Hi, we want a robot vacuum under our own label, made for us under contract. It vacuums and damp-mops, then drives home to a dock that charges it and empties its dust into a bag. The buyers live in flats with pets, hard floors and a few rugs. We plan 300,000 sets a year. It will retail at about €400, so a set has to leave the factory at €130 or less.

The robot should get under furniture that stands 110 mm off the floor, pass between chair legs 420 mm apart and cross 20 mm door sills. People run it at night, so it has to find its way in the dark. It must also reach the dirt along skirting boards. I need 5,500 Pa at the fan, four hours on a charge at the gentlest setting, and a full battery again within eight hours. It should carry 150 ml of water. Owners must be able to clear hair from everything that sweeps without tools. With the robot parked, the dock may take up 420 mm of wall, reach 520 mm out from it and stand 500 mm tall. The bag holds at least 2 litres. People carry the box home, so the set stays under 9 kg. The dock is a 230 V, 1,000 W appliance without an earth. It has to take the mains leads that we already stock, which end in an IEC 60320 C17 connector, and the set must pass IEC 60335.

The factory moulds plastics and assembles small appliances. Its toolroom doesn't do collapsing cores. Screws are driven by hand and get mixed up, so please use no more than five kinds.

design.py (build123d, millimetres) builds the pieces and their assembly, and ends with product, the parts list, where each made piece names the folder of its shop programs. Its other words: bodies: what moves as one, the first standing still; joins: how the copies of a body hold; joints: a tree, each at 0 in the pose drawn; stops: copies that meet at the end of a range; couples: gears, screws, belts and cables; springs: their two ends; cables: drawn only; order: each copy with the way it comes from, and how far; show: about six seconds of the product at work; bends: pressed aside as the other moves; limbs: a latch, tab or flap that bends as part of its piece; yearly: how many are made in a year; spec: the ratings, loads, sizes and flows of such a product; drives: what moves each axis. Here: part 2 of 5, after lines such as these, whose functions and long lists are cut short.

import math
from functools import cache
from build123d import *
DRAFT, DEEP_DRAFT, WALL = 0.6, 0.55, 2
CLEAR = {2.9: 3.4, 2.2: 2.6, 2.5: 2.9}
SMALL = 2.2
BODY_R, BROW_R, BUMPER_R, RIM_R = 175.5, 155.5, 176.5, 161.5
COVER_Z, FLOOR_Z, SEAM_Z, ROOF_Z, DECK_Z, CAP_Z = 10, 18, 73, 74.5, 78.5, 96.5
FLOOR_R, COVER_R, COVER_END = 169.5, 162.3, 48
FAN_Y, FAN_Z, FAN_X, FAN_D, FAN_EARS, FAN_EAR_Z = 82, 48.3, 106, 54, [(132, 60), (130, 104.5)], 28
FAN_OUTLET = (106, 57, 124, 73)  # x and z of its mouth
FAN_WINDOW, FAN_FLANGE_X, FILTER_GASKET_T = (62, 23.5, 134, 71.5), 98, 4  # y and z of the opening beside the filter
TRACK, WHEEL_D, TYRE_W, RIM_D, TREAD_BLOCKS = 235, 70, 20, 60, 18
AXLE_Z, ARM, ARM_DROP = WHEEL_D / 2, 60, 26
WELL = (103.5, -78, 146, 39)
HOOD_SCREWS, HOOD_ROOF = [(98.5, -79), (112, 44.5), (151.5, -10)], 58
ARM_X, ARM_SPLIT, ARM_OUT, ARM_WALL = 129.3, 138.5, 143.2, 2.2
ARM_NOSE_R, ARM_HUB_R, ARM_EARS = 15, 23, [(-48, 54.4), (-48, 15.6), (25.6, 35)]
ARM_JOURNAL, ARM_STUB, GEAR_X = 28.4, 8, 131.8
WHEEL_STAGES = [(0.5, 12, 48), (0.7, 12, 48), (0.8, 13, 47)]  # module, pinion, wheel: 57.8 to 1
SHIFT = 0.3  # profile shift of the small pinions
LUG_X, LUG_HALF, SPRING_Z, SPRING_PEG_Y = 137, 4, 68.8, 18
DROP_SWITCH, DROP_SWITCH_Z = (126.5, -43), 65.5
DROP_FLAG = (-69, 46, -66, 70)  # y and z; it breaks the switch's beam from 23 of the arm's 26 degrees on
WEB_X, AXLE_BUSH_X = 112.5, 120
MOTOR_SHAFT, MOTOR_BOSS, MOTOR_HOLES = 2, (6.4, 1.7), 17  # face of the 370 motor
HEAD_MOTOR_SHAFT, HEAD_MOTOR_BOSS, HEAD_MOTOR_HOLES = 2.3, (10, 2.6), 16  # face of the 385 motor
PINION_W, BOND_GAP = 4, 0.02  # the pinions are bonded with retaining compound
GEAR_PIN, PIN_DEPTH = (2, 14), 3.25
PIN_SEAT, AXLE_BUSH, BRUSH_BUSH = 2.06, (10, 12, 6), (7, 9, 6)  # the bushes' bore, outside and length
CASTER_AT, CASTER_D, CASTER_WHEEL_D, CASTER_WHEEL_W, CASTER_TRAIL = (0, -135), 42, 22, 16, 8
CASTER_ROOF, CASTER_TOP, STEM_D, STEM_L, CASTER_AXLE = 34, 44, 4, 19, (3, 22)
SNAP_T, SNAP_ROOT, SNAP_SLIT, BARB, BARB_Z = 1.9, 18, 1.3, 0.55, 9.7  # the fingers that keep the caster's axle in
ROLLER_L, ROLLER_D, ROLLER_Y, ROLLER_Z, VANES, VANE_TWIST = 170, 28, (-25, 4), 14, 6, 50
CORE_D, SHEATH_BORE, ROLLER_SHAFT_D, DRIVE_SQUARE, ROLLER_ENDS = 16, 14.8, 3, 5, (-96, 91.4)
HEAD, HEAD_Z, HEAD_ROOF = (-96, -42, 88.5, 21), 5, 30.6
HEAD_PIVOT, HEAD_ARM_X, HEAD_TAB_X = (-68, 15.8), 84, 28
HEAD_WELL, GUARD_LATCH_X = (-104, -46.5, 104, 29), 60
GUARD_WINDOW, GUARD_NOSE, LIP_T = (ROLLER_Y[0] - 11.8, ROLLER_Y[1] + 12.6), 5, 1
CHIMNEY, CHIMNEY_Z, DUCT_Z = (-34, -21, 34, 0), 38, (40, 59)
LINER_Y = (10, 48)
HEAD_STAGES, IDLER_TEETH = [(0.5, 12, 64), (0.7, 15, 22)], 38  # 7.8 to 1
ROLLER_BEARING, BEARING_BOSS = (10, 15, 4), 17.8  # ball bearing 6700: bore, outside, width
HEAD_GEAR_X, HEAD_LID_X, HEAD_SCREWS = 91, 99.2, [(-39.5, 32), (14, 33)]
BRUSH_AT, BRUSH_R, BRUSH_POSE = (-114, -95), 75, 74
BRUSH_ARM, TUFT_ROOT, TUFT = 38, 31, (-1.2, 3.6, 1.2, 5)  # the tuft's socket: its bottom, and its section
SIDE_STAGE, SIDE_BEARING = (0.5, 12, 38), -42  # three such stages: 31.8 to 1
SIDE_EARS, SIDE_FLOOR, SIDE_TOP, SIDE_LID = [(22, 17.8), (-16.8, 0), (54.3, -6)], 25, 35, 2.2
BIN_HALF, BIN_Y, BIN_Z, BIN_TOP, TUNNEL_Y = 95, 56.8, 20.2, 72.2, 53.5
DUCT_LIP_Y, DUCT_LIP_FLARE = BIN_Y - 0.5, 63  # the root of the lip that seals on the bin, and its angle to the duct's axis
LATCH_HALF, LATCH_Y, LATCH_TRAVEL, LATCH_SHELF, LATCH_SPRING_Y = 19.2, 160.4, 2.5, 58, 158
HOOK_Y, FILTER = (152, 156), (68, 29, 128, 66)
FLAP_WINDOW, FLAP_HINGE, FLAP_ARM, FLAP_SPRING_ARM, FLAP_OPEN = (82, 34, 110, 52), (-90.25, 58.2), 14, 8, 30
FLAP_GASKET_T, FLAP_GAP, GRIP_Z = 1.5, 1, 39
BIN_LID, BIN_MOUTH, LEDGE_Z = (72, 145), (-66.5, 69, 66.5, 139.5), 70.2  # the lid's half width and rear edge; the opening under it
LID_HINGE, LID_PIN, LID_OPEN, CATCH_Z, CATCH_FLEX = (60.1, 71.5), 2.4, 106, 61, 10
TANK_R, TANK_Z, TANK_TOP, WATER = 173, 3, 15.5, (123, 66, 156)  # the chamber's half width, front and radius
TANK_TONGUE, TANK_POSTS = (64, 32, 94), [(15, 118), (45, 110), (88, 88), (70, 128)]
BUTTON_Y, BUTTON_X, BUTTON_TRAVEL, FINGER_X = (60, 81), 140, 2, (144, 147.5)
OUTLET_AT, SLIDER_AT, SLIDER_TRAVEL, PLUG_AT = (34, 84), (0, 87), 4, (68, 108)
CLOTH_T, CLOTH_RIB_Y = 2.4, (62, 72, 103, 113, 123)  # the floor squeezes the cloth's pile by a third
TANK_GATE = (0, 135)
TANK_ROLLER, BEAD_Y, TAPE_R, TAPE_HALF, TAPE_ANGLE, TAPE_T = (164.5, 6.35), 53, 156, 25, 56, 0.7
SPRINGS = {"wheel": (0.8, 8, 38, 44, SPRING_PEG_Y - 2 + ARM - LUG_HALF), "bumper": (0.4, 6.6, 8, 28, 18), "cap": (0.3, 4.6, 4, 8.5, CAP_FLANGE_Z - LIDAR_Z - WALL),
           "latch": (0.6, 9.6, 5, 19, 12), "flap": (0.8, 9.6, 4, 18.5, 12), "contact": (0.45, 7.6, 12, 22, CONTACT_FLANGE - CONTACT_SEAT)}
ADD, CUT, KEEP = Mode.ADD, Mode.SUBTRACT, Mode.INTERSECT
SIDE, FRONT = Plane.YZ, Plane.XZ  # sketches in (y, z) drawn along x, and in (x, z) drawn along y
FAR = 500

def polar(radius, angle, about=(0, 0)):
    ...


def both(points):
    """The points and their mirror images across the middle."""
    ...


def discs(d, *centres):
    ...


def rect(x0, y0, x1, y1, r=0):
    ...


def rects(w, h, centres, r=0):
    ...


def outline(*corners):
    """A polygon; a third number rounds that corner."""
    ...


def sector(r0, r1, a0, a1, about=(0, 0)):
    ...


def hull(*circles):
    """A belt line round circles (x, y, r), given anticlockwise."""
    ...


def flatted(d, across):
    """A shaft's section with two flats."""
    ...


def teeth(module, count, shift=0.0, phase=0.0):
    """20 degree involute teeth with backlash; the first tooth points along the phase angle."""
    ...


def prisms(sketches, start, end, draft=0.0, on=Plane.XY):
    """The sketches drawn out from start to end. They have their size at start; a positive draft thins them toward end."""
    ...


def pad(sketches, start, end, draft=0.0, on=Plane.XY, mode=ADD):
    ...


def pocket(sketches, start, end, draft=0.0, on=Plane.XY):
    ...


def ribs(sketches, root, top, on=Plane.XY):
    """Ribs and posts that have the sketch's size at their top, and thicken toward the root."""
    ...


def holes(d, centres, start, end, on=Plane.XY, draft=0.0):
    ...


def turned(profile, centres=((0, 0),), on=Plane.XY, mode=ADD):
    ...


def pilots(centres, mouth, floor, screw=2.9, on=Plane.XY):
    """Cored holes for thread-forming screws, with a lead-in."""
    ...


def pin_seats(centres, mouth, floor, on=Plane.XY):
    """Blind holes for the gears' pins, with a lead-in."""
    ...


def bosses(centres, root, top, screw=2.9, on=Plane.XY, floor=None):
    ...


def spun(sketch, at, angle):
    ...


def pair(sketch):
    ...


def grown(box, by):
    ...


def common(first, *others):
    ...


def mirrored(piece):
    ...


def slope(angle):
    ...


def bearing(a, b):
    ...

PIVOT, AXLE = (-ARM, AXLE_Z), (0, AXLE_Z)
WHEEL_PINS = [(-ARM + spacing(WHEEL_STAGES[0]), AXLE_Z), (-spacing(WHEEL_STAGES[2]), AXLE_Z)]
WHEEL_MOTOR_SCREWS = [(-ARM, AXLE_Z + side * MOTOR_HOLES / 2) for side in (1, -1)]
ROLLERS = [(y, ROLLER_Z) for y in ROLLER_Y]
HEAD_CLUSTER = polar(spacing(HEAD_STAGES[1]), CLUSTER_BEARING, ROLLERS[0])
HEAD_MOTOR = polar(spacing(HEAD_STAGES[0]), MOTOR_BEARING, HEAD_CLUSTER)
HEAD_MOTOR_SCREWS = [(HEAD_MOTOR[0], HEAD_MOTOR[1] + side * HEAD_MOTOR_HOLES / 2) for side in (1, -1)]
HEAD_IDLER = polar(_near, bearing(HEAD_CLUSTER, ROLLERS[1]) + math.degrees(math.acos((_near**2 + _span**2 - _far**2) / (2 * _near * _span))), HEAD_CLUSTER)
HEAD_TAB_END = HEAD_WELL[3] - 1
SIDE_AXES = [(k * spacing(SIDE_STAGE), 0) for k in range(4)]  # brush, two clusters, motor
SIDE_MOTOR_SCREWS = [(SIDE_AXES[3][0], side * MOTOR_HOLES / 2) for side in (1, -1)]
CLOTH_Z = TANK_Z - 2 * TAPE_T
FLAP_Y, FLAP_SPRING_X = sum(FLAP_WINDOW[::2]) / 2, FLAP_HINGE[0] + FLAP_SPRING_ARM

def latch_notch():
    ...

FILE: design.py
# ---------------------------------------------------------------- robot: drive wheels and caster
def hood_room(grow):
    """The wheel hood's inside, or that much outside it."""
    box = grown(WELL, grow - WALL)
    fender = common(prisms(rect(box[0], -45, ARM_X + 0.4 + grow, 45), AXLE_Z, ROOF_Z + 5, DRAFT)[0], prisms(discs(WHEEL_D + 2.6 + 2 * grow, AXLE), 0, FAR, 0, SIDE)[0])
    return [*prisms(rect(*box, 1 + grow), AXLE_Z, HOOD_ROOF + grow, DRAFT), fender]


def dropped(y):
    """Where an upright edge of the arm passes through the hood's roof at full drop."""
    return -ARM + (y + ARM) / math.cos(math.radians(ARM_DROP)) + (HOOD_ROOF + WALL - AXLE_Z) * slope(ARM_DROP)


@cache
def make_left_hood():
    roof = HOOD_ROOF + WALL
    with BuildPart() as p:
        add(hood_room(WALL))
        for x, y in HOOD_SCREWS:
            pad(hull((x, y, 3.6), (min(max(x, WELL[0] + 4), WELL[2] - 4), min(max(y, WELL[1] + 4), WELL[3] - 4), 3.6)), AXLE_Z, AXLE_Z + WALL)
        add(hood_room(0), mode=CUT)
        holes(CLEAR[2.9], HOOD_SCREWS, AXLE_Z, AXLE_Z + WALL)
        holes(ARM_JOURNAL + 0.4, [PIVOT], WELL[0] - 9, WELL[0] + 3, SIDE)
        holes(ARM_STUB + 0.4, [PIVOT], WELL[2] - 3, WELL[2] + 1, SIDE)
        pocket(rect(LUG_X - 2.2, -ARM - LUG_HALF - 1, LUG_X + 2.2, dropped(LUG_HALF - ARM)), HOOD_ROOF, roof)  # the slot's end catches the arm
        pocket(rect(DROP_SWITCH[0] - 1.8, DROP_FLAG[0] - 0.8, DROP_SWITCH[0] + 1.8, dropped(DROP_FLAG[2]) + 0.8), HOOD_ROOF, roof)
        ribs(discs(4, (LUG_X, SPRING_PEG_Y)), roof, SEAM_Z + 1)
        ribs(rect(LUG_X - 0.7, SPRING_PEG_Y, LUG_X + 0.7, SPRING_PEG_Y + 9), roof, SPRING_Z - 1)  # the spring's hook lies on this gusset
        bosses([DROP_SWITCH], roof, DROP_SWITCH_Z, SMALL, floor=roof - 0.4)
    return p.part


def make_right_hood():
    return mirrored(make_left_hood())


def arm_plan(inset=0.0):
    return hull((*PIVOT, ARM_NOSE_R - inset), (*AXLE, ARM_HUB_R - inset))


def arm_ears():
    return [hull((y, z, 2.6), (y - 3 * (y > 0), z - 3 * math.copysign(z != AXLE_Z, z - AXLE_Z), 2.8)) for y, z in ARM_EARS]


def flag_prism(end):
    return prisms(rect(*DROP_FLAG), ARM_SPLIT, end, DRAFT, SIDE)[0]


@cache
def make_left_gearcase():
    """The swing arm: a tube round the motor is its inner journal."""
    inside, shoulder = ARM_X + ARM_WALL, WELL[0] + WALL + 0.5
    (x, _), (_, low, _, top) = DROP_SWITCH, DROP_FLAG
    flag = outline((x - 1, low), (ARM_SPLIT, low), (ARM_SPLIT, low + 3.3), (x + 1, low + 5.5), (x + 1, top), (x - 1, top))
    with BuildPart() as p:
        pad(arm_plan(), ARM_SPLIT, ARM_X, DRAFT, SIDE)
        pad(arm_ears(), ARM_SPLIT, ARM_SPLIT - 6, DRAFT, SIDE)
        pad(rect(-ARM - LUG_HALF, AXLE_Z + 13, -ARM + LUG_HALF, SPRING_Z + 3.6, 1.5), ARM_SPLIT, LUG_X - 1.5, 1, SIDE)
        add(common(flag_prism(x - 1), prisms(flag, -FAR, FAR, 0, FRONT)[0]))
        pocket(arm_plan(1.7), ARM_SPLIT, inside, DRAFT, SIDE)
        holes(2.2, [(-ARM + 1, SPRING_Z)], LUG_X - 1.5, ARM_SPLIT, SIDE)
        turned([(12.35, ARM_X), (14.86, ARM_X), (14.55, shoulder), (ARM_JOURNAL / 2, shoulder), (ARM_JOURNAL / 2 - 0.06, WELL[0] - 0.3), (12.7, WELL[0] - 0.3)], [PIVOT], SIDE)
        ribs([spun(rect(13.8, -0.7, 17, 0.7), PIVOT, a) for a in (-55, 0, 55)], ARM_X, shoulder, SIDE)  # their ends take the arm's thrust
        pad(discs(4.8, *WHEEL_PINS), ARM_X, inside - PIN_DEPTH - 1.1, 0, SIDE)
        ribs(discs(AXLE_BUSH[1] + 3.4, AXLE), ARM_X, AXLE_BUSH_X, SIDE)
        holes(AXLE_BUSH[1] + 0.02, [AXLE], AXLE_BUSH_X, AXLE_BUSH_X + AXLE_BUSH[2], SIDE, DEEP_DRAFT)
        holes(AXLE_BUSH[0] + 0.6, [AXLE], AXLE_BUSH_X + AXLE_BUSH[2], inside, SIDE, -1)
        holes(MOTOR_BOSS[0] + 0.1, [PIVOT], ARM_X, inside, SIDE)
        holes(CLEAR[2.5], WHEEL_MOTOR_SCREWS, ARM_X, inside, SIDE)
        pin_seats(WHEEL_PINS, inside, inside - PIN_DEPTH, SIDE)
        pilots(ARM_EARS, ARM_SPLIT, ARM_SPLIT - 6, SMALL, SIDE)
    return p.part


def make_right_gearcase():
    return mirrored(make_left_gearcase())


@cache
def make_left_gear_lid():
    inside = ARM_OUT - ARM_WALL
    with BuildPart() as p:
        pad(arm_plan(), ARM_SPLIT, ARM_OUT, 1, SIDE)
        pad(arm_ears(), ARM_SPLIT, ARM_SPLIT + 1.8, 0, SIDE)
        pocket(arm_plan(1.7), ARM_SPLIT, inside, 0, SIDE)
        between = rect(PIVOT[0] + 8, 0, AXLE[0] + 4, FAR)
        pad(arm_plan(1.6) - arm_plan(2.85) - between, ARM_SPLIT, inside, 0, SIDE)
        pad(arm_plan(1.75) - arm_plan(2.85) - between, ARM_SPLIT, ARM_SPLIT - 1.2, 8, SIDE)  # a spigot at each end locates it in the case
        holes(CLEAR[SMALL], ARM_EARS, ARM_SPLIT, ARM_SPLIT + 1.8, SIDE)
        turned([(0, ARM_OUT), (6, ARM_OUT), (6, WELL[2] - WALL - 0.3), (ARM_STUB / 2, WELL[2] - WALL - 0.3), (ARM_STUB / 2, WELL[2] + 0.2), (0, WELL[2] + 0.2)], [PIVOT], SIDE)
        holes(4.4, [PIVOT], inside, WELL[2] - 1.4, SIDE, 1)
        turned([(0, inside), (2.7, inside), (2.65, inside - 2.6), (2.3, inside - 3), (0, inside - 3)], [AXLE], SIDE)  # carries the axle's outer end
        holes(2.2, [AXLE], ARM_OUT, inside - 1.5, SIDE, 1)
        pin_seats(WHEEL_PINS, inside, inside + 1.3, SIDE)
    return p.part


def make_right_gear_lid():
    return mirrored(make_left_gear_lid())


def motor_pinion(stage, bore):
    with BuildPart() as p:
        pad(teeth(*stage[:2], SHIFT), 0, PINION_W)
        holes(bore, [(0, 0)], 0, PINION_W)
        turned([(0, PINION_W), (bore / 2 + 0.15, PINION_W), (0, PINION_W - bore / 2 - 0.15)], mode=CUT)
    return p.part


def make_pinion():
    return motor_pinion(WHEEL_STAGES[0], MOTOR_SHAFT)


def make_roller_pinion():
    return motor_pinion(HEAD_STAGES[0], HEAD_MOTOR_SHAFT)


def cluster(wheel, wheel_span, pinion, pinion_span, web_r=0.0):
    """A wheel and the next stage's pinion in one, on a 2 mm pin. The wheel's web is thinned on its free side."""
    with BuildPart() as p:
        pad(wheel, *wheel_span)
        pad(pinion, *pinion_span)
        if web_r:
            free = wheel_span[0] if wheel_span[0] < pinion_span[0] else wheel_span[1]
            pocket(discs(2 * web_r) - discs(5.6), free, free + math.copysign(1.5, pinion_span[0] - free))
        holes(2.2, [(0, 0)], min(*wheel_span, *pinion_span), max(*wheel_span, *pinion_span))
    return p.part


def make_first_gear():
    first, second, _ = WHEEL_STAGES
    return cluster(teeth(first[0], first[2], -SHIFT), (0, 3.5), teeth(*second[:2], SHIFT), (3.5, 8.9), 9.5)


def make_second_gear():
    _, second, third = WHEEL_STAGES
    return cluster(teeth(second[0], second[2], -SHIFT), (5.1, 8.9), teeth(*third[:2], SHIFT), (0, 5.1), 13.5)


AXLE_END, AXLE_FLATS = WEB_X + WALL - GEAR_X, (9.4, 7.4)


def make_axle_gear():
    module, _, count = WHEEL_STAGES[2]
    with BuildPart() as p:
        pad(teeth(module, count, -SHIFT), 0, 4.6)
        pocket(discs(31) - discs(9.6), 4.6, 2.2)
        pad(discs(9.6), 4.6, 8.9, DRAFT)
        pad(discs(AXLE_BUSH[0]), 0, AXLE_END + 5, DEEP_DRAFT)
        pad(flatted(*AXLE_FLATS), AXLE_END + 5, AXLE_END, DRAFT)
        holes(5.6, [(0, 0)], 8.9, AXLE_END + 8.5, draft=DRAFT)
        pilots([(0, 0)], AXLE_END, AXLE_END + 8.5)
    return p.part


@cache
def make_wheel_hub():
    """Drawn from the middle of the tyre, with the gearcase toward +z."""
    web, half, r = WEB_X - TRACK / 2, TYRE_W / 2 - 1, RIM_D / 2
    with BuildPart() as p:
        turned([(0, web), (r - 2.1, web), (r - 2, -half), (r - 0.1, -half), (r, web + 1), (r - 0.2, half), (r - 1.9, half), (r - 2.1, web + WALL), (0, web + WALL)])
        ribs(discs(13.4), web + WALL, web + WALL + 5)
        ribs(discs(21) - discs(18), web + WALL, half - 1)  # labyrinth lip against hair
        ribs([spun(rect(9.8, -0.6, r - 1.2, 0.6), (0, 0), a) for a in range(0, 360, 60)], web + WALL, half - 3)
        pocket(flatted(AXLE_FLATS[0] + 0.1, AXLE_FLATS[1] + 0.1), web + WALL + 5, web + WALL, DRAFT)
        holes(CLEAR[2.9], [(0, 0)], web, web + WALL)
    return p.part


def make_tyre():
    pitch, half = 360 / TREAD_BLOCKS, TYRE_W / 2
    with BuildPart() as p:
        pad(discs(WHEEL_D - 4) - discs(RIM_D - 2), -half, half)
        for row, side in enumerate((1, -1)):
            pad([sector(WHEEL_D / 2 - 2.5, WHEEL_D / 2, (k + row / 2 - 0.33) * pitch, (k + row / 2 + 0.33) * pitch) for k in range(TREAD_BLOCKS)], 0, side * half)
        add(make_wheel_hub(), mode=CUT)
    return p.part


def coil(name):
    wire, outer, _, _, fitted = SPRINGS[name]
    with BuildPart() as p:
        pad(discs(outer) - discs(outer - 2 * wire), 0, fitted)
    return p.part


def make_wheel_spring():
    return coil("wheel")


def make_bumper_spring():
    return coil("bumper")


def make_cap_spring():
    return coil("cap")


def make_latch_spring():
    return coil("latch")


def make_flap_spring():
    return coil("flap")


def make_contact_spring():
    return coil("contact")


def fork_pocket(grow):
    return rects(CASTER_WHEEL_W + 0.8 + 2 * grow, CASTER_WHEEL_D + 1.6 + 2 * grow, [(0, CASTER_TRAIL)], 6 + grow)


FORK_TOP = CASTER_WHEEL_D + 2.8
SEAT_FRONT, SEAT_REAR, SEAT_END = CASTER_TRAIL - CASTER_AXLE[0] / 2 - 0.05, CASTER_TRAIL + CASTER_AXLE[0] / 2 + 0.05, CASTER_AXLE[1] / 2 + 0.35


def axle_slot():
    """The axle's seat is blind at both ends. The axle snaps in past a barb: the wheel is pulled out by hand to clear it of hair."""
    top, tip = (CASTER_WHEEL_D + CASTER_AXLE[0]) / 2, SEAT_FRONT + BARB
    edge = [(SEAT_REAR + 0.7, 6), (SEAT_REAR + 0.03, 8.5), (SEAT_REAR - 0.02, top, 1.4), (SEAT_FRONT, top), (tip, BARB_Z), (SEAT_FRONT - 0.7, 6)]
    return prisms(outline(*edge), -SEAT_END, SEAT_END, 0, SIDE)


def barb_windows():
    """They open the top of each barb to the mould, and free the fingers from the seat."""
    tip = SEAT_FRONT + BARB
    side = outline((tip, BARB_Z), (tip + 0.4, BARB_Z), (tip + 1.3, FORK_TOP), (SEAT_FRONT - 0.2, FORK_TOP), (SEAT_FRONT, BARB_Z + BARB))
    front = outline((SEAT_END - 2.8, BARB_Z), (SEAT_END + 0.1, BARB_Z), (SEAT_END + 0.9, FORK_TOP), (SEAT_END - 3.6, FORK_TOP))
    return [common(window, prisms(side, -FAR, FAR, 0, SIDE)[0]) for window in prisms(pair(front), -FAR, FAR, 0, FRONT)]


def make_caster_fork():
    r, top = CASTER_D / 2, FORK_TOP
    slits = (-SEAT_END - SNAP_SLIT, SEAT_FRONT - SNAP_T - SNAP_SLIT, SEAT_END + SNAP_SLIT, SEAT_FRONT + 0.9)
    with BuildPart() as p:
        turned([(0, 7), (r - 0.3, 7, 9), (r, top), (0, top)])
        whole = p.part
        turned([(0, 8.8), (r - 2.1, 8.8, 7.2), (r - 1.8, top), (0, top)], mode=CUT)
        add(common(prisms(fork_pocket(2.4) + rects(CASTER_AXLE[1] + 3, 7, [(0, CASTER_TRAIL)]) + rect(*grown(slits, 1.2)), top, 7, -1)[0], whole))
        ribs(discs(STEM_D + 4.4), top, CASTER_ROOF)
        pocket(fork_pocket(0), top - 1.8, 6, -1)
        holes(STEM_D - 0.08, [(0, 0)], top - 0.4, CASTER_ROOF)
        add(axle_slot(), mode=CUT)
        pocket(rect(*slits) - rect(-SEAT_END, SEAT_FRONT - SNAP_T, SEAT_END, FAR), 6, SNAP_ROOT, DRAFT)
        add(barb_windows(), mode=CUT)
    return p.part


def make_caster_wheel():
    r, half = CASTER_WHEEL_D / 2, CASTER_WHEEL_W / 2
    with BuildPart() as p:
        turned([(1.6, 0), (1.68, -half), (3.4, -half), (3.5, -1), (r - 3.6, -1), (r - 3.9 + 0.45, -half + 1), (r - 2, -half + 1), (r - 0.5, -half / 2, 8), (r, 0),
                (r - 0.5, half / 2, 8), (r - 2, half - 1), (r - 3.9 + 0.45, half - 1), (r - 3.6, 1), (3.5, 1), (3.4, half), (1.68, half)])
    return p.part

def stem_profile():
    return [(0, -STEM_L), (STEM_D / 2 - 0.4, -STEM_L), (STEM_D / 2, 0.4 - STEM_L), (STEM_D / 2, 0), (3.5, 0), (3.5, 1.2), (3.2, 1.5), (0, 1.5)]


def make_caster_stem():
    with BuildPart() as p:
        turned(stem_profile())
    return p.part


def axle_profile():
    r, half = CASTER_AXLE[0] / 2, CASTER_AXLE[1] / 2
    return [(0, -half), (r - 0.3, -half), (r, 0.3 - half), (r, half - 0.3), (r - 0.3, half), (0, half)]


def make_caster_axle():
    with BuildPart() as p:
        turned(axle_profile())
    return p.part


# ---------------------------------------------------------------- robot: cleaning head
def trough(inset):
    """The roller housing's outside, or its inside."""
    x0, y0, x1, y1 = grown(HEAD, -inset)
    waist, lean = HEAD_PIVOT[1], 0.12 if inset == 0 else -0.12
    section = outline((y0 + lean, HEAD_Z), (y1 - lean, HEAD_Z), (y1, waist), (y1 - 0.2, HEAD_ROOF - inset, 13 - inset), (y0 + 0.2, HEAD_ROOF - inset, 13 - inset), (y0, waist))
    length = outline((x0 + lean, HEAD_Z), (x1 + 0.25 * bool(inset), HEAD_Z), (x1, HEAD_ROOF + 1), (x0 + 0.2, HEAD_ROOF + 1), (x0, waist))
    return common(prisms(section, -FAR, FAR, 0, SIDE)[0], prisms(length, -FAR, FAR, 0, FRONT)[0])


def wall_slot(y, width, top, r=2):
    return outline((y - width / 2 - 0.25, HEAD_Z - 1), (y + width / 2 + 0.25, HEAD_Z - 1), (y + width / 2, top, r), (y - width / 2, top, r))


BUSH_FLATS, HEAD_FACE = (9, 7), 4


def end_slots():
    """In the housing's end walls: for the rollers' bushes, and for the bosses on the back of the gearcase."""
    boss = BEARING_BOSS + 0.4
    return (prisms([wall_slot(y, BUSH_FLATS[1] + 0.2, ROLLER_Z + BUSH_FLATS[0] / 2 + 0.1) for y in ROLLER_Y], HEAD[0] - 1, HEAD[0] + 3, 0, SIDE)
            + prisms([*[wall_slot(y, boss, ROLLER_Z + boss / 2, 8) for y in ROLLER_Y], wall_slot(HEAD_CLUSTER[0], 5.2, HEAD_ROOF - WALL - 0.05)], HEAD[2] - 3, HEAD[2], 0, SIDE))


def make_head_housing():
    y, z = HEAD_PIVOT
    with BuildPart() as p:
        add(trough(0))
        ribs(rect(*CHIMNEY, 4), HEAD_ROOF - 1, CHIMNEY_Z)
        # ears for the gearcase
        for sy, sz in HEAD_SCREWS:
            ear = hull((sy, sz - 8, 3.9), (sy, sz, 3.6)) if sy > 0 else hull((sy + 1.6, z + 5, 3.9), (sy + 1.2, sz, 3.7))
            wall = rect(HEAD[2] - WALL, -FAR, FAR, FAR)
            add(common(prisms(ear, HEAD[2] - 3, HEAD[2], 0, SIDE)[0], prisms(wall, sz, z, -DRAFT)[0].fuse(*prisms(wall, sz, sz + 9, DRAFT))))
        # arms with their pivot stubs, tabs for the float's stops; the guard's lugs have a ramp each way
        for side in (1, -1):
            pad(outline((y, z - 2), (HEAD[1] + 1, z - 2), (HEAD[1] + 1, z + 2), (y, z + 2)), side * (HEAD_ARM_X - 4), side * (HEAD_ARM_X + 4), 0, SIDE)
            pad(discs(4, HEAD_PIVOT), side * (HEAD_ARM_X - 9), side * (HEAD_ARM_X + 9), 0, SIDE)
            for wall, way in ((HEAD[1], -1), (HEAD[3], 1)):
                pad(outline((wall - way * 0.5, z - 1.2), (wall + way * 0.9, z), (wall + way * 0.9, z + 0.2), (wall - way * 0.5, z + 1.6)), side * GUARD_LATCH_X - 4, side * GUARD_LATCH_X + 4, 0, SIDE)
        pad(pair(rect(HEAD_TAB_X - 4, HEAD[3] - 1, HEAD_TAB_X + 4, HEAD_TAB_END)), z - 1, z + 1)
        add(trough(WALL), mode=CUT)
        pocket(rect(*grown(CHIMNEY, -1.6), 2.4), CHIMNEY_Z, HEAD_ROOF - 3, -DRAFT)
        add(end_slots(), mode=CUT)
        holes(CLEAR[SMALL], HEAD_SCREWS, HEAD[2] - 2.4, HEAD[2], SIDE)
    return p.part


def head_gear_plan(inset=0.0):
    module, _, count = HEAD_STAGES[1]
    roller, idler = (module * (n + 2) / 2 + 2.2 - inset for n in (count, IDLER_TEETH))
    return hull((*ROLLERS[0], roller), (*ROLLERS[1], roller), (*HEAD_SCREWS[1], 3.4 - inset), (*HEAD_IDLER, idler), (*HEAD_MOTOR, 13.2 - inset), (*HEAD_SCREWS[0], 3.4 - inset))


HEAD_WALL_X, HEAD_PINS = HEAD_GEAR_X - 0.3, [HEAD_CLUSTER, HEAD_IDLER]
BEARING_X = HEAD_WALL_X - ROLLER_BEARING[2]


def make_head_gearcase():
    inside = HEAD_WALL_X
    with BuildPart() as p:
        pad(head_gear_plan(), HEAD_LID_X, HEAD[2], DRAFT, SIDE)
        pocket(head_gear_plan(1.6), HEAD_LID_X, inside, DRAFT, SIDE)
        ribs(discs(4.8, *HEAD_SCREWS), inside, HEAD_LID_X, SIDE)
        middle = (HEAD[2] + HEAD_LID_X) / 2
        pilots(HEAD_SCREWS, HEAD_LID_X, middle, SMALL, SIDE)
        pilots(HEAD_SCREWS, HEAD[2], middle, SMALL, SIDE)
        pad(discs(BEARING_BOSS, *ROLLERS), HEAD[2], BEARING_X - 1, 0, SIDE)
        pad(discs(4.6, *HEAD_PINS), HEAD[2], inside - PIN_DEPTH - 1.1, 0, SIDE)
        r = ROLLER_BEARING[1] / 2 - 0.03  # the bearings are pressed in against a shoulder
        turned([(0, BEARING_X - 1), (r - 0.8, BEARING_X - 1), (r - 0.8, BEARING_X), (r, BEARING_X), (r, inside - 0.4), (r + 0.4, inside), (0, inside)], ROLLERS, SIDE, CUT)
        holes(HEAD_MOTOR_BOSS[0] + 0.1, [HEAD_MOTOR], HEAD[2], inside, SIDE)
        holes(CLEAR[2.5], HEAD_MOTOR_SCREWS, HEAD[2], inside, SIDE)
        pin_seats(HEAD_PINS, inside, inside - PIN_DEPTH, SIDE)
    return p.part


def make_head_gear_lid():
    with BuildPart() as p:
        pad(head_gear_plan(), HEAD_LID_X, HEAD_LID_X + 1.6, 0, SIDE)
        pad(discs(5, *HEAD_PINS), HEAD_LID_X + 1.6, HEAD_LID_X + 3.3, 0, SIDE)
        rim = head_gear_plan(1.65) - head_gear_plan(2.75)
        pad([rim & rect(ROLLER_Y[1] - 4, 0, FAR, ROLLER_Z + 10), rim & rect(-FAR, HEAD_MOTOR[1] + 2, HEAD_MOTOR[0] + 8, FAR)], HEAD_LID_X, HEAD_LID_X - 1.2, 8, SIDE)  # spigots
        thrust = [(ROLLER_Y[0] - 1, ROLLER_Z - 6), (ROLLER_Y[1] - 3, ROLLER_Z + 4), *[polar(4.6, a, HEAD_IDLER) for a in (85, -35)]]
        ribs(discs(3.4, *thrust), HEAD_LID_X, HEAD_GEAR_X + HEAD_FACE + 0.25, SIDE)
        pin_seats(HEAD_PINS, HEAD_LID_X, HEAD_LID_X + 2.3, SIDE)
        holes(CLEAR[SMALL], HEAD_SCREWS, HEAD_LID_X, HEAD_LID_X + 1.6, SIDE)
    return p.part


def make_head_cluster():
    first, second = HEAD_STAGES
    return cluster(teeth(first[0], first[2], -SHIFT), (4.9, 7.9), teeth(*second[:2]), (0, 4.9))


def make_head_idler():
    with BuildPart() as p:
        pad(teeth(HEAD_STAGES[1][0], IDLER_TEETH), 0, HEAD_FACE)
        pocket(discs(21) - discs(6), 0, 2.2, DRAFT)
        holes(2.2, [(0, 0)], 0, HEAD_FACE)
    return p.part


def make_roller_gear():
    """Its hub is pressed into a sealed ball bearing. The drive square is blind, so no grit gets through to the gears."""
    r, end, shoulder = ROLLER_BEARING[0] / 2 + 0.02, BEARING_X - HEAD_GEAR_X, HEAD_WALL_X - HEAD_GEAR_X
    with BuildPart() as p:
        pad(teeth(HEAD_STAGES[1][0], HEAD_STAGES[1][2]), 0, HEAD_FACE)
        turned([(0, end), (r - 0.3, end), (r, end + 0.3), (r, shoulder), (r + 0.7, shoulder), (r + 0.7, 0), (0, 0)])
        pocket(spun(rects(DRIVE_SQUARE + 0.3, DRIVE_SQUARE + 0.3, [(0, 0)]), (0, 0), 45), end, HEAD_FACE - 1.8, DRAFT)
    return p.part


@cache
def make_roller_shaft():
    with BuildPart() as p:
        pad(discs(ROLLER_SHAFT_D), *ROLLER_ENDS)
    return p.part


def make_roller_core():
    half, r = ROLLER_L / 2, CORE_D / 2
    with BuildPart() as p:
        pad(discs(6), -half - 0.7, half + 1)
        pad(rect(-r + 0.2, -0.8, r - 0.2, 0.8), -half + 1, half - 1)
        pad(outline((-0.85, 0), (-0.65, 0.2 - r), (0.65, 0.2 - r), (0.85, 0), (0.65, r - 0.2), (-0.65, r - 0.2)), -half + 1, half - 1)
        for z in (k * (half - 1) / 3 for k in range(-3, 4)):
            turned([(0, z - 1.1), (r, z - 0.7), (r, z + 0.7), (0, z + 1.1)])
        pad(spun(rects(DRIVE_SQUARE, DRIVE_SQUARE, [(0, 0)]), (0, 0), 45), half, ROLLER_ENDS[1])
        add(make_roller_shaft(), mode=CUT)
    return p.part


def sheath(hand):
    with BuildPart() as p:
        section = discs(CORE_D + 3.6) + [spun(rect(CORE_D / 2, -0.65, ROLLER_D / 2 - 0.02, 0.65), (0, 0), 360 * k / VANES) for k in range(VANES)]
        add(Solid.extrude_linear_with_rotation(section.faces()[0].moved(Pos(0, 0, -ROLLER_L / 2)), (0, 0, 0), (0, 0, ROLLER_L), hand * VANE_TWIST))
        holes(SHEATH_BORE, [(0, 0)], -ROLLER_L / 2, ROLLER_L / 2)  # it is stretched over the core
    return p.part


def make_front_sheath():
    return sheath(1)


def make_rear_sheath():
    return sheath(-1)


BUSH_X = -ROLLER_L / 2 - 1


def make_roller_bush():
    """The free end's bearing, whose flange keeps hair out."""
    with BuildPart() as p:
        pad(discs(13.6), BUSH_X, BUSH_X - 1.6)
        pad(spun(flatted(*BUSH_FLATS), (0, 0), 90), BUSH_X - 1.6, ROLLER_ENDS[0] - 1, DRAFT)
        holes(ROLLER_SHAFT_D + 0.15, [(0, 0)], ROLLER_ENDS[0] - 1, BUSH_X, draft=-DEEP_DRAFT)
    return p.part


def guard_windows():
    return rects(8.6, 2.6, both([(GUARD_LATCH_X, HEAD_PIVOT[1] - 0.45)]))


def guard_nose():
    """What the slope at its front cuts away: it rides up carpet edges and the dock's seal."""
    y, z = HEAD[1] + 1, HEAD_Z - WALL
    return prisms(outline((y, z), (y - GUARD_NOSE, z + GUARD_NOSE), (y - 40, z + GUARD_NOSE), (y - 40, z)), -FAR, FAR, 0, SIDE)


def make_roller_guard():
    x0, y0, x1, y1 = HEAD
    front, brow = y0 + 1 - GUARD_NOSE, HEAD_Z - WALL + GUARD_NOSE + 1.2
    with BuildPart() as p:
        pad(rect(x0 - 3.2, front, x1 - 0.2, y1 + 2, 2) - rect(-ROLLER_L / 2 - 1, GUARD_WINDOW[0], ROLLER_L / 2 + 0.8, GUARD_WINDOW[1], 0.6), HEAD_Z - WALL, HEAD_Z)
        add(common(prisms(outline((front, HEAD_Z), (y0 - 0.2, HEAD_Z), (y0 - 0.3, HEAD_Z + 1.5), (front + 1.2, brow), (front, brow)), -FAR, FAR, 0, SIDE)[0],
                   prisms(rect(x0 - 3.2, -FAR, x1 - 0.2, 0), HEAD_Z, brow, DRAFT)[0]))
        add(guard_nose(), mode=CUT)
        for y, root in ((y0 - 0.95, HEAD_Z + 1.2), (y1 + 0.95, HEAD_Z)):
            ribs(rects(15, 1.3, both([(GUARD_LATCH_X, y)])), root, HEAD_PIVOT[1] + 3.5)
        pocket(guard_windows(), y0 - 3, y1 + 3, 0, FRONT)
        ribs(rects(1.7, 6, [(x0 + 1.1, y) for y in ROLLER_Y]), HEAD_Z, ROLLER_Z - BUSH_FLATS[0] / 2)  # under the bushes
        ribs(rects(1.5, 9, [(x0 - 2.1, y) for y in ROLLER_Y]), HEAD_Z, ROLLER_Z + 3)  # behind them
    return p.part


def make_guard_lip():
    """It hangs behind the rear roller and wipes the floor."""
    with BuildPart() as p:
        pad(rect(-ROLLER_L / 2, 0, ROLLER_L / 2, HEAD_Z), 0, LIP_T)
    return p.part


def duct_section(grow=0.0, r=0):
    return rect(*grown((CHIMNEY[0], DUCT_Z[0] + 1.5, CHIMNEY[2], DUCT_Z[1] - 1.5), grow), r)


def duct_flare(grow):
    """The funnel inside the lip, or that much outside it, cut off at the flanges' outline."""
    return common(prisms(duct_section(grow), DUCT_LIP_Y, 100, -DUCT_LIP_FLARE, FRONT)[0], prisms(duct_section(4.5, 3), DUCT_LIP_Y, 100, 0, FRONT)[0])


def duct_cores():
    x0, y0, x1, y1 = CHIMNEY
    bend = prisms(outline((y0, 0), (y1, 0), (y1, DUCT_Z[1] - 1.5), (y0, DUCT_Z[1] - 1.5, 13.5)), x0, x1, 0, SIDE)[0]
    return [common(bend, prisms(rect(x0, y0, x1, y1 + 9, 4), 0, FAR)[0])], [*prisms(duct_section(), y1, 100, 0, FRONT), duct_flare(0)]


def make_suction_duct():
    """Its flared lip is drawn free: the bin folds it back, and it follows the bin through the latch's play."""
    x0, y0, x1, y1 = grown(CHIMNEY, 1.5)
    with BuildPart() as p:
        pad(outline((y0, CHIMNEY_Z - 6), (y1, CHIMNEY_Z - 6), (y1, DUCT_Z[0]), (BIN_Y, DUCT_Z[0]), (BIN_Y, DUCT_Z[1]), (y0, DUCT_Z[1], 15)), x0, x1, 0, SIDE)
        for start, end in ((TUNNEL_Y - 2, TUNNEL_Y - 0.4), (TUNNEL_Y + 1.9, DUCT_LIP_Y)):  # a flange on each side of the tunnel's wall
            pad(rect(x0 - 3.5, DUCT_Z[0] - 3, x1 + 3.5, DUCT_Z[1] + 3, 3), start, end, 0, FRONT)
        add(duct_flare(1.5))
        add([solid for core in duct_cores() for solid in core], mode=CUT)
    return p.part


def liner_bore():
    return prisms(rect(CHIMNEY[0] + 1, DUCT_Z[0] + 2.5, CHIMNEY[2] - 1, DUCT_Z[1] - 2.5, 0.6), *LINER_Y[::-1], DEEP_DRAFT, FRONT)


def make_duct_liner():
    """It holds the soft duct open against the dock's blower; the duct bends ahead of it and behind it."""
    with BuildPart() as p:
        pad(rect(CHIMNEY[0] - 0.4, DUCT_Z[0] + 1.1, CHIMNEY[2] + 0.4, DUCT_Z[1] - 1.1, 1), *LINER_Y[::-1], DEEP_DRAFT, FRONT)
        add(liner_bore(), mode=CUT)
    return p.part


# ---------------------------------------------------------------- robot: side brush
def side_plan(inset=0.0):
    return hull((*SIDE_AXES[0], 12.2 - inset), (*SIDE_AXES[3], 13.4 - inset))


def side_ears():
    return [hull((u, v, 3.6), (min(max(u, 0), SIDE_AXES[3][0]), 0, 6)) for u, v in SIDE_EARS]


SIDE_GEAR_Z, SIDE_STEP, SIDE_FACE = SIDE_FLOOR + 0.3, 3.3, 2.4
BRUSH_BUSH_Z, BRUSH_SEAT, BRUSH_FLATS = 16, 9.5, (6.6, 5)


def make_side_gearcase():
    with BuildPart() as p:
        pad(side_plan(), SIDE_TOP, SIDE_FLOOR - 1.7, DRAFT)
        pad(side_ears(), SIDE_TOP - WALL, SIDE_TOP)
        pocket(side_plan(1.6), SIDE_TOP, SIDE_FLOOR, DRAFT)
        holes(CLEAR[2.9], SIDE_EARS, SIDE_TOP - WALL, SIDE_TOP)
        ribs(discs(BRUSH_BUSH[1] + 3), SIDE_FLOOR - 1.7, BRUSH_BUSH_Z)
        holes(BRUSH_BUSH[1] + 0.02, [(0, 0)], BRUSH_BUSH_Z, BRUSH_BUSH_Z + BRUSH_BUSH[2], draft=DEEP_DRAFT)
        holes(BRUSH_BUSH[0] + 0.5, [(0, 0)], BRUSH_BUSH_Z + BRUSH_BUSH[2], SIDE_FLOOR, draft=-1)
        pad(discs(5, *SIDE_AXES[1:3]), SIDE_FLOOR - 3.8, SIDE_FLOOR - 1.7)
        ribs(discs(4.4, SIDE_AXES[2]), SIDE_FLOOR, SIDE_FLOOR + SIDE_STEP)
        holes(PIN_SEAT, SIDE_AXES[1:3], SIDE_FLOOR - 2.8, SIDE_TOP)
    return p.part


def make_side_gear_lid():
    with BuildPart() as p:
        pad([side_plan(), *side_ears()], SIDE_TOP, SIDE_TOP + SIDE_LID)
        ribs(discs(4.2, SIDE_AXES[1]), SIDE_TOP, SIDE_GEAR_Z + SIDE_STEP + SIDE_FACE + 0.2)
        pad(discs(4.2, SIDE_AXES[2]), SIDE_TOP, SIDE_GEAR_Z + 2 * SIDE_STEP + SIDE_FACE + 0.2)
        turned([(0, SIDE_TOP), (2.3, SIDE_TOP), (2.22, SIDE_GEAR_Z + SIDE_FACE + 0.2), (1.7, SIDE_GEAR_Z + SIDE_FACE + 0.2), (1.65, SIDE_FLOOR), (0, SIDE_FLOOR)])
        for k in (1, 2):
            pin_seats([SIDE_AXES[k]], SIDE_GEAR_Z + k * SIDE_STEP + SIDE_FACE + 0.2, SIDE_TOP + 1.3)
        pad(side_plan(1.65) - side_plan(2.75) - rect(-4, -FAR, SIDE_AXES[3][0] + 4, FAR), SIDE_TOP, SIDE_TOP - 1.2, 8)  # spigots
        holes(MOTOR_BOSS[0] + 0.1, [SIDE_AXES[3]], SIDE_TOP, SIDE_TOP + SIDE_LID)
        holes(CLEAR[2.5], SIDE_MOTOR_SCREWS, SIDE_TOP, SIDE_TOP + SIDE_LID)
        holes(CLEAR[2.9], SIDE_EARS, SIDE_TOP, SIDE_TOP + SIDE_LID)
    return p.part


def make_side_cluster():
    return cluster(teeth(SIDE_STAGE[0], SIDE_STAGE[2], -SHIFT), (SIDE_STEP, SIDE_STEP + SIDE_FACE), teeth(*SIDE_STAGE[:2], SHIFT), (0, SIDE_STEP))


def brush_bead(grow=0.0):
    """The ring in the brush's hub that snaps into the shaft's groove, or that much outside it. It slopes both ways: the brush is pulled off by hand."""
    r, z, half = BRUSH_FLATS[0] / 2 - 0.3 - grow, BRUSH_SEAT + 2, 0.3 + grow
    return [(r, z - half), (r + 1, z - half - 1), (r + 1, z + half + 1), (r, z + half)]


def make_brush_gear():
    with BuildPart() as p:
        pad(teeth(SIDE_STAGE[0], SIDE_STAGE[2], -SHIFT), SIDE_GEAR_Z, SIDE_GEAR_Z + SIDE_FACE)
        pad(discs(BRUSH_BUSH[0] - 0.05), SIDE_GEAR_Z, BRUSH_SEAT + 4, DEEP_DRAFT)
        pad(flatted(*BRUSH_FLATS), BRUSH_SEAT + 4, BRUSH_SEAT, DRAFT)
        holes(3.65, [(0, 0)], SIDE_GEAR_Z + SIDE_FACE, BRUSH_SEAT + 6, draft=DRAFT)
        holes(2, [(0, 0)], BRUSH_SEAT, BRUSH_SEAT + 5, draft=DEEP_DRAFT)  # blind, so that no dust gets through to the gears
        turned(brush_bead(0.05), mode=CUT)
    return p.part


def brush_cores():
    return (prisms(flatted(BRUSH_FLATS[0] + 0.05, BRUSH_FLATS[1] + 0.05), BRUSH_SEAT, 60),
            *[prisms(rect(*TUFT), way * TUFT_ROOT, way * 90, 0, SIDE) for way in (1, -1)])


def make_side_brush():
    with BuildPart() as p:
        turned([(0, 6), (9, 6), (11, 8), (11, COVER_Z - 0.5), (5.5, COVER_Z - 0.5), (5.5, BRUSH_SEAT + 4), (0, BRUSH_SEAT + 4)])
        for way in (1, -1):
            arm = [(8, 6.3), (TUFT_ROOT - 2, 2.6), (BRUSH_ARM, 2.6), (BRUSH_ARM, 6), (TUFT_ROOT - 2, 6), (8, 9)]
            pad(outline(*[(way * x, z) for x, z in arm]), -2.2, 2.2, 0, FRONT)
        add([solid for core in brush_cores() for solid in core], mode=CUT)
        turned(brush_bead())
    return p.part


def make_tuft():
    """The bristles fan out and lie bent on the floor; their tips pass the robot's flank by 12 mm. Drawn as one piece"""
    _, low, half, high = TUFT
    side = outline((TUFT_ROOT, low), (BRUSH_ARM + 0.2, low), (54, 0.3), (BRUSH_R, -0.3), (BRUSH_R, 0.7), (54, 1.5), (BRUSH_ARM + 0.2, high), (TUFT_ROOT, high))
    edge = [(TUFT_ROOT, half), (BRUSH_ARM + 0.2, half), (BRUSH_R, 3.5)]
    with BuildPart() as p:
        pad(side, -5, 5, 0, FRONT)
        pad(outline(*edge, *[(x, -y) for x, y in edge[::-1]]), -1, 10, mode=KEEP)
    return p.part


def make_felt_seal():
    with BuildPart() as p:
        pad(discs(13) - discs(6.8), 0, 2)
    return p.part


# ---------------------------------------------------------------- robot: bin and air path
def bin_plan(inset=0.0):
    return rect(inset - BIN_HALF, BIN_Y + inset, BIN_HALF - inset, FAR, 5 - inset) & discs(2 * (BODY_R - inset))


def latch_shaft(grow, radius):
    return rect(-LATCH_HALF - grow, HOOK_Y[0] - 1 - grow, LATCH_HALF + grow, FAR) & discs(2 * radius)


def bin_windows():
    """The inlet, the filter's opening, and the air flap's."""
    return (prisms(rect(CHIMNEY[0] + 2, DUCT_Z[0] + 2, CHIMNEY[2] - 2, DUCT_Z[1] - 2, 3), BIN_Y + 2.9, 0, 0, FRONT),
            prisms(rect(*FILTER, 2), BIN_HALF - 2.9, 150, 0, SIDE),
            prisms(rect(*FLAP_WINDOW, 3), 2.9 - BIN_HALF, -150, 0, SIDE))


FLAP_SADDLES, FLAP_PIN = (FLAP_WINDOW[0] - 5.5, FLAP_WINDOW[2] + 5.5), 2.6


def make_bin():
    x, z = FLAP_HINGE
    with BuildPart() as p:
        pad(bin_plan(), BIN_TOP, BIN_Z, DRAFT)
        pocket(bin_plan(WALL) - latch_shaft(2.1, BODY_R), BIN_TOP, BIN_Z + WALL, DRAFT)
        pocket(latch_shaft(0.4, BODY_R - WALL), BIN_TOP, LATCH_SHELF, DRAFT)
        pocket(rects(6, 1.2, [(0, HOOK_Y[0] - 1.4)]), BIN_TOP, LATCH_SHELF, DRAFT)  # room for the latch's gate mark
        pocket(latch_shaft(0.2, BODY_R - 2.7), LATCH_SHELF - WALL, BIN_Z, -DRAFT)  # finger grip
        pocket(outline((1.4 - LATCH_HALF, BIN_Z - 1), (LATCH_HALF - 1.4, BIN_Z - 1), (LATCH_HALF - 2.4, GRIP_Z, 5), (2.4 - LATCH_HALF, GRIP_Z, 5)), LATCH_Y, FAR, 0, FRONT)  # its mouth
        pad(discs(7.8, (0, LATCH_SPRING_Y)) - discs(5, (0, LATCH_SPRING_Y)), LATCH_SHELF, LATCH_SHELF + 3)
        ribs(rects(3, 2, [(BIN_HALF - 17.6, y) for y in (FILTER[0] + 4, FILTER[2] - 4)]), BIN_Z + WALL, FILTER[3] - 15)  # the filter's stops
        for y in FLAP_SADDLES:
            ribs(rect(1.5 - BIN_HALF, y - 0.7, x + 2.9, y + 0.7), BIN_Z + WALL, z + FLAP_PIN / 2)
            pocket(hull((x, z, FLAP_PIN / 2 + 0.15), (x, z + 4, FLAP_PIN / 2 + 0.2)), y - 1.2, y + 1.2, 0, FRONT)
        add([solid for window in bin_windows() for solid in window], mode=CUT)
    return p.part


def lid_recess(grow=0.0):
    """Where the lid lies in the bin's top, with a nail notch at each side of the latch. It is open toward the front."""
    (half, rear), gap = BIN_LID, 0.3 + grow
    return (rect(-half - gap, 0, half + gap, rear + gap, 4 + gap) + rects(24 + 2 * grow, 20 + 2 * grow, both([(40, rear)]), 5 + grow)) & rect(-FAR, BIN_Y + WALL + 0.05, FAR, FAR)


def pin_slots():
    """The lid's pins go in from the front; the bin's wall then shuts them in."""
    y, z = LID_HINGE
    return prisms(pair(rect(BIN_LID[0] + 0.3, LEDGE_Z, BIN_LID[0] + 3.8, 2 * z - LEDGE_Z)), y + LID_PIN / 2 + 0.1, 0, 0, FRONT)


def make_bin_top():
    """It is welded on the bin, and holds the latch, the air flap and the lid."""
    x, z = FLAP_HINGE
    stop_x, stop_z = polar(math.hypot(FLAP_ARM, WALL), FLAP_OPEN + bearing((0, 0), (FLAP_ARM, WALL)), FLAP_HINGE)
    with BuildPart() as p:
        pad(bin_plan() - [latch_notch(), rect(-8.5, HOOK_Y[0] - 0.5, 8.5, HOOK_Y[1] + 0.5)], BIN_TOP, BIN_TOP + WALL)
        pad(bin_plan(2.2) - bin_plan(3.6) - latch_shaft(3, BODY_R), BIN_TOP - 2, BIN_TOP)
        # the sunken ledge for the lid's gasket, the hinge's cheeks, and the keeper of the lid's catch
        pad([lid_recess(1.8), *pair(rect(BIN_LID[0], BIN_Y + WALL + 0.05, BIN_LID[0] + 5.4, LID_HINGE[0] + 3))], BIN_TOP, LEDGE_Z - 1.8, DRAFT)
        pocket(lid_recess(), LEDGE_Z, BIN_TOP + WALL, -DRAFT)
        pocket(rect(-BIN_LID[0] - 0.32, 0, BIN_LID[0] + 0.32, LID_HINGE[0]), BIN_TOP, BIN_TOP + WALL)
        pocket(rect(*BIN_MOUTH, 3), LEDGE_Z - 1.8, LEDGE_Z)
        ribs(rect(-9, BIN_MOUTH[3] + 0.1, 9, BIN_MOUTH[3] + 1.7), LEDGE_Z - 1.8, CATCH_Z)
        add(pin_slots(), mode=CUT)
        # for the air flap: keepers over its pins, its stops, and the seat of its spring
        ribs(rects(2.4, 1.4, [(x + 0.2, y) for y in FLAP_SADDLES]), BIN_TOP, z + FLAP_PIN / 2 + 0.3)
        ribs(rects(4, 1.4, [(stop_x, FLAP_Y + side * 6.2) for side in (1, -1)]), BIN_TOP, stop_z)
        pad(discs(7.4, (FLAP_SPRING_X, FLAP_Y)) - discs(4.6, (FLAP_SPRING_X, FLAP_Y)), BIN_TOP - 2, BIN_TOP)
    return p.part


CATCH_HALF, CATCH_Y = 6, (BIN_MOUTH[3] - 1.5, BIN_MOUTH[3] - 0.2)


def make_bin_lid():
    """It swings up for tipping out and washing; the filter is then pushed out from inside. The catch's barb slopes both ways."""
    (half, rear), (y, z), (front, back) = BIN_LID, LID_HINGE, CATCH_Y
    with BuildPart() as p:
        pad(outline((-half, y + 1.5), (half, y + 1.5), (half, rear, 4), (-half, rear, 4)), BIN_TOP, BIN_TOP + WALL)
        pad(rect(y, z - 0.6, y + 3.2, z + 1), -half, half, 0, SIDE)
        pad(discs(LID_PIN, LID_HINGE), -half - 3.5, half + 3.5, 0, SIDE)
        ribs(rects(1.2, 54, both([(x, (BIN_MOUTH[1] + BIN_MOUTH[3]) / 2) for x in (16, 44)])), BIN_TOP, BIN_TOP - 4.5)
        catch = outline((front - 0.15, BIN_TOP), (back, BIN_TOP), (back, CATCH_Z + 0.3), (back + 1, CATCH_Z - 0.7), (back + 1, CATCH_Z - 1.1), (back - 0.5, CATCH_Z - 3.5), (front, CATCH_Z - 3.5))
        add(common(prisms(catch, -FAR, FAR, 0, SIDE)[0], prisms(rect(-CATCH_HALF, 0, CATCH_HALF, FAR), BIN_TOP, CATCH_Z - 4, DRAFT)[0]))
    return p.part


def make_lid_gasket():
    with BuildPart() as p:
        pad(rect(*grown(BIN_MOUTH, 4), 3) - rect(*grown(BIN_MOUTH, 0.5), 2), 0, 3)
    return p.part


def make_bin_latch():
    low, shoulder = LATCH_SHELF + LATCH_TRAVEL, LATCH_SHELF + SPRINGS["latch"][4]
    cap = lambda inset: rect(inset - LATCH_HALF, LATCH_Y + inset, LATCH_HALF - inset, FAR, 5 - inset) & discs(2 * (BODY_R - 2.4 - inset))
    with BuildPart() as p:
        pad(latch_shaft(0, BODY_R - 2.4), low, BIN_TOP, DRAFT)
        pad(cap(0.15), BIN_TOP, DECK_Z, 1)
        pad(outline((HOOK_Y[0], BIN_TOP), (HOOK_Y[1], BIN_TOP), (HOOK_Y[1] - 0.06, ROOF_Z + 1.7), (HOOK_Y[1] - 0.8, ROOF_Z + 1.7), (HOOK_Y[0] + 0.05, ROOF_Z - 0.5)), -8, 8, 0, SIDE)
        pocket(latch_shaft(-1.6, BODY_R - 4), low, shoulder, DRAFT)
        pocket(cap(1.9), shoulder, DECK_Z - 2.2, DRAFT)
        pocket(cap(2.2), DECK_Z, DECK_Z - 0.6, 45)  # thumb dish
        pad(discs(4, (0, LATCH_SPRING_Y)), shoulder - 2.5, shoulder)
    return p.part


FLAP_FACE = WALL - BIN_HALF + (BIN_TOP - FLAP_HINGE[1]) * slope(DRAFT) + FLAP_GAP
FLAP_SEAT = Pos(FLAP_FACE, 0, FLAP_HINGE[1]) * Rot(0, -DRAFT, 0) * Pos(0, 0, -FLAP_HINGE[1])


def make_flap_gasket():
    with BuildPart() as p:
        pad(rect(*grown(FLAP_WINDOW, 3), 3) - rect(*FLAP_WINDOW, 3), 0, FLAP_GASKET_T)
    return p.part


def make_air_flap():
    """Its spring, 8.5 N, keeps it shut against the robot's own 5.5 kPa; from 6.9 kPa the dock's blower draws it open, and air sweeps the bin."""
    (x, z), (y0, low, y1, _), wall = FLAP_HINGE, grown(FLAP_WINDOW, 3), FLAP_FACE
    with BuildPart() as p:
        pad(rect(wall, y0, wall + 2.2, y1), z, low, DRAFT)
        pad(discs(FLAP_PIN, FLAP_HINGE), FLAP_SADDLES[0] - 2, FLAP_SADDLES[1] + 2, 0, FRONT)
        pad(outline((wall, z), (x + FLAP_ARM, z), (x + FLAP_ARM, z + WALL), (x, z + WALL)), FLAP_Y - 7, FLAP_Y + 7, 0, FRONT)
        pad(discs(6.4, (FLAP_SPRING_X, FLAP_Y)) - discs(4, (FLAP_SPRING_X, FLAP_Y)), z + WALL, z + 2 * WALL)
    return p.part


GASKET_SEAT = Pos(BIN_HALF + 0.65 * FILTER_GASKET_T, 0, BIN_TOP) * Rot(0, DRAFT, 0) * Pos(0, 0, -BIN_TOP)  # it leans as the bin's wall does


def make_fan_duct():
    """A rim holds the filter's gasket; three studs set the squeeze of the fan's."""
    y0, z0, y1, z1 = FAN_WINDOW
    back, rim = FAN_X - 2, rect(y0 + 0.2, z0, y1 - 0.2, z1, 3)
    with BuildPart() as p:
        pad(rim, FAN_FLANGE_X, BIN_HALF + 1.2, 0, SIDE)
        add([solid.moved(GASKET_SEAT) for solid in prisms(rect(*grown(FAN_WINDOW, -1.5), 1.5), 0, -5, -1, SIDE)], mode=CUT)
        pad(rect(y0 - 3, z0 + 0.3, y1 + 3, z1 - 0.3, 3), FAN_FLANGE_X, FAN_FLANGE_X + 1.6, 0, SIDE)
        pad(rect(y0 + 2, z0 + 3.6, y1 - 3.6, z1 - 3.6, 3), FAN_FLANGE_X + 1.6, back, DRAFT, SIDE)
        pocket(rect(*grown(FAN_WINDOW, -5.6), 1), BIN_HALF, back - 1.8, DRAFT, SIDE)
        pocket(rects(6, 30, [(FAN_Y + k * 7.4, FAN_Z) for k in (-1.5, -0.5, 0.5, 1.5)]) & discs(28, (FAN_Y, FAN_Z)), back - 2, back, 0, SIDE)  # bars keep fingers from the impeller
        pad(discs(2.4, *[polar(21, a, (FAN_Y, FAN_Z)) for a in (0, 130, 230)]), back, FAN_X, 0, SIDE)
    return p.part


def make_filter_gasket():
    with BuildPart() as p:
        pad(rect(*grown(FAN_WINDOW, -1.6), 1.5) - rect(*grown(FAN_WINDOW, -6.6), 1), 0, FILTER_GASKET_T)
    return p.part


def make_fan_gasket():
    with BuildPart() as p:
        pad(discs(35) - discs(28), 0, 3)
    return p.part


EXHAUST, EXHAUST_MOUTH = (39.5, 41, 54.5, 74.5), (39.5, 29, 71, 74.5)  # y and z of the duct, and of its mouth behind the grille
EXHAUST_X, FOAM_T, SPOUT_Y = (141, 156), 6, (53, 55.5)  # where the mouth begins and ends; the socket on the fan's spout


def exhaust_cores():
    return (prisms(rect(*grown(FAN_OUTLET, -0.3)), SPOUT_Y[0], 100, 0, FRONT),
            prisms(rect(*grown(EXHAUST, -1.5)), FAN_OUTLET[0] + 0.3, EXHAUST_X[1], 0, SIDE) + prisms(rect(*grown(EXHAUST_MOUTH, -1.5)), EXHAUST_X[0] + 1.5, 220, 0, SIDE))

def make_exhaust_duct():
    """Its passage is nowhere under 360 mm2, nearly twice the fan's spout; the foam has 1200."""
    socket = grown(FAN_OUTLET, 1.5)
    with BuildPart() as p:
        pad(rect(*EXHAUST), socket[0], EXHAUST_X[0], 0, SIDE)
        pad(rect(*socket), *SPOUT_Y, 0, FRONT)
        pad(rect(*EXHAUST_MOUTH), *EXHAUST_X, 0, SIDE)
        add([solid for core in exhaust_cores() for solid in core], mode=CUT)
    return p.part


def make_exhaust_foam():
    with BuildPart() as p:
        pad(rect(*grown(EXHAUST_MOUTH, -1.2), 0.5), 0, FOAM_T)
    return p.part


# ---------------------------------------------------------------- robot: mop
def tank_plan(inset=0.0):
    with BuildSketch() as s:
        add(discs(2 * (TANK_R - inset)) & rect(-FAR, COVER_END + inset, FAR, FAR))
        fillet(s.vertices().sort_by(Axis.Y)[:2], 5 - inset)
    return s.sketch


def water_plan(grow=0.0):
    half, front, radius = WATER
    return discs(2 * (radius + grow)) & rect(-half - grow, front - grow, half + grow, FAR)


def bead_plan(grow=0.0):
    return rects(270 + 2 * grow, 3 + 2 * grow, [(0, BEAD_Y)])


TONGUE_FLOOR = COVER_Z + WALL + 0.1


def tongues():
    x0, y0, x1 = TANK_TONGUE
    return pair(outline((x0, COVER_END + 1), (x0, y0 + 2), (x0 + 2, y0), (x1 - 2, y0), (x1, y0 + 2), (x1, COVER_END + 1)))


def tongue_cells():
    x0, y0, x1 = TANK_TONGUE
    return prisms(rects((x1 - x0) / 2 - 2.7, COVER_END - y0 - 2.4, both([((x0 + x1) / 2 + side * ((x1 - x0) / 4 - 0.45), (COVER_END + y0) / 2 + 1.2) for side in (1, -1)]), 1),
                  TANK_TOP, TONGUE_FLOOR + 1.6)


def make_tank():
    floor, (y0, y1) = TANK_Z + WALL, BUTTON_Y
    spring_x, middle = BUTTON_X - SPRINGS["latch"][4], (y0 + y1) / 2
    with BuildPart() as p:
        pad(tank_plan(), TANK_TOP, TANK_Z, 1)
        pocket(tank_plan(WALL), TANK_TOP, floor, 1)
        ribs([water_plan(1.6) - water_plan(), discs(3.6, *both(TANK_POSTS))], floor, TANK_TOP)
        # the tongues that it hangs by: boxes, which the lid closes, tied back to the water's wall
        x0, tip, x1 = TANK_TONGUE
        pad(tongues(), TANK_TOP, TONGUE_FLOOR, DRAFT)
        pocket(outline((tip - 1, TONGUE_FLOOR + 1.4), (tip + 2, TONGUE_FLOOR), (tip - 1, TONGUE_FLOOR)), -FAR, FAR, 0, SIDE)
        add(tongue_cells(), mode=CUT)
        ribs([r for x in (x0 + 0.9, (x0 + x1) / 2, x1 - 0.9) for r in pair(rect(x - 0.7, COVER_END + 1.5, x + 0.7, WATER[1] - 1))], floor, TANK_TOP)
        # ribs that press the cloth on the floor
        pad(rects(2 * TANK_R, 1.4, [(0, y) for y in CLOTH_RIB_Y]) & discs(2 * TAPE_R - 22), TANK_Z, CLOTH_Z)
        pad(discs(6, TANK_GATE), TANK_Z, CLOTH_Z, 5)  # the sprue's pad
        # groove for the cloth's bead, and the truss behind it
        ribs(bead_plan(1.6) + rects(273.2, 3, [(0, BEAD_Y - 2.4)]) & rect(-FAR, COVER_END + 1.5, FAR, FAR), floor, floor + 3.6)
        pocket(bead_plan(), TANK_Z, floor + 2, DRAFT)
        pad([spun(rects(14, 1.2, [(0, 0)]), (k * 11.5, BEAD_Y + 7.3), 42 * (-1) ** k) for k in range(-10, 11)], floor, floor + 2.5)
        # the buttons' guides and spring channels
        guides = [rect(spring_x - 1.6, middle - 6.8, spring_x, middle + 6.8), *[rect(spring_x - 1, middle + way * 5.2, BUTTON_X - BUTTON_TRAVEL - 0.1, middle + way * 6.8) for way in (1, -1)],
                  rect(BUTTON_X - 3, y1 + 0.3, 150.5, y1 + 1.9), rect(FINGER_X[1] + 1, y0 - 1.9, 161.5, y0 - 0.3)]
        ribs([g for guide in guides for g in pair(guide)], floor, TANK_TOP)
        pocket(pair(rect(BUTTON_X + 5, y0 - 0.2, FAR, y1 + 0.2)), floor, TANK_TOP, -DRAFT)
        pocket(pair(rect(FINGER_X[0] - BUTTON_TRAVEL - 0.4, COVER_END - 1, FINGER_X[1], COVER_END + 3)), TANK_TOP - 3.3, TANK_TOP)
        # drip outlets, the slider's dry well, the roller's seat
        holes(12, both([OUTLET_AT]), TANK_Z, floor)
        ribs(rects(20.8, 32.2, [SLIDER_AT]) - rects(17.6, 29, [SLIDER_AT]), floor, TANK_TOP)
        pocket([rects(12.5, 18 + SLIDER_TRAVEL, [SLIDER_AT], 2), rects(5.6, 10, [(0, TANK_ROLLER[0])])], TANK_Z, floor)
        pad(rects(3, 1.5, both([(4.6, TANK_ROLLER[0] + way * 2.15) for way in (1, -1)])), floor, floor + 3)
    return p.part
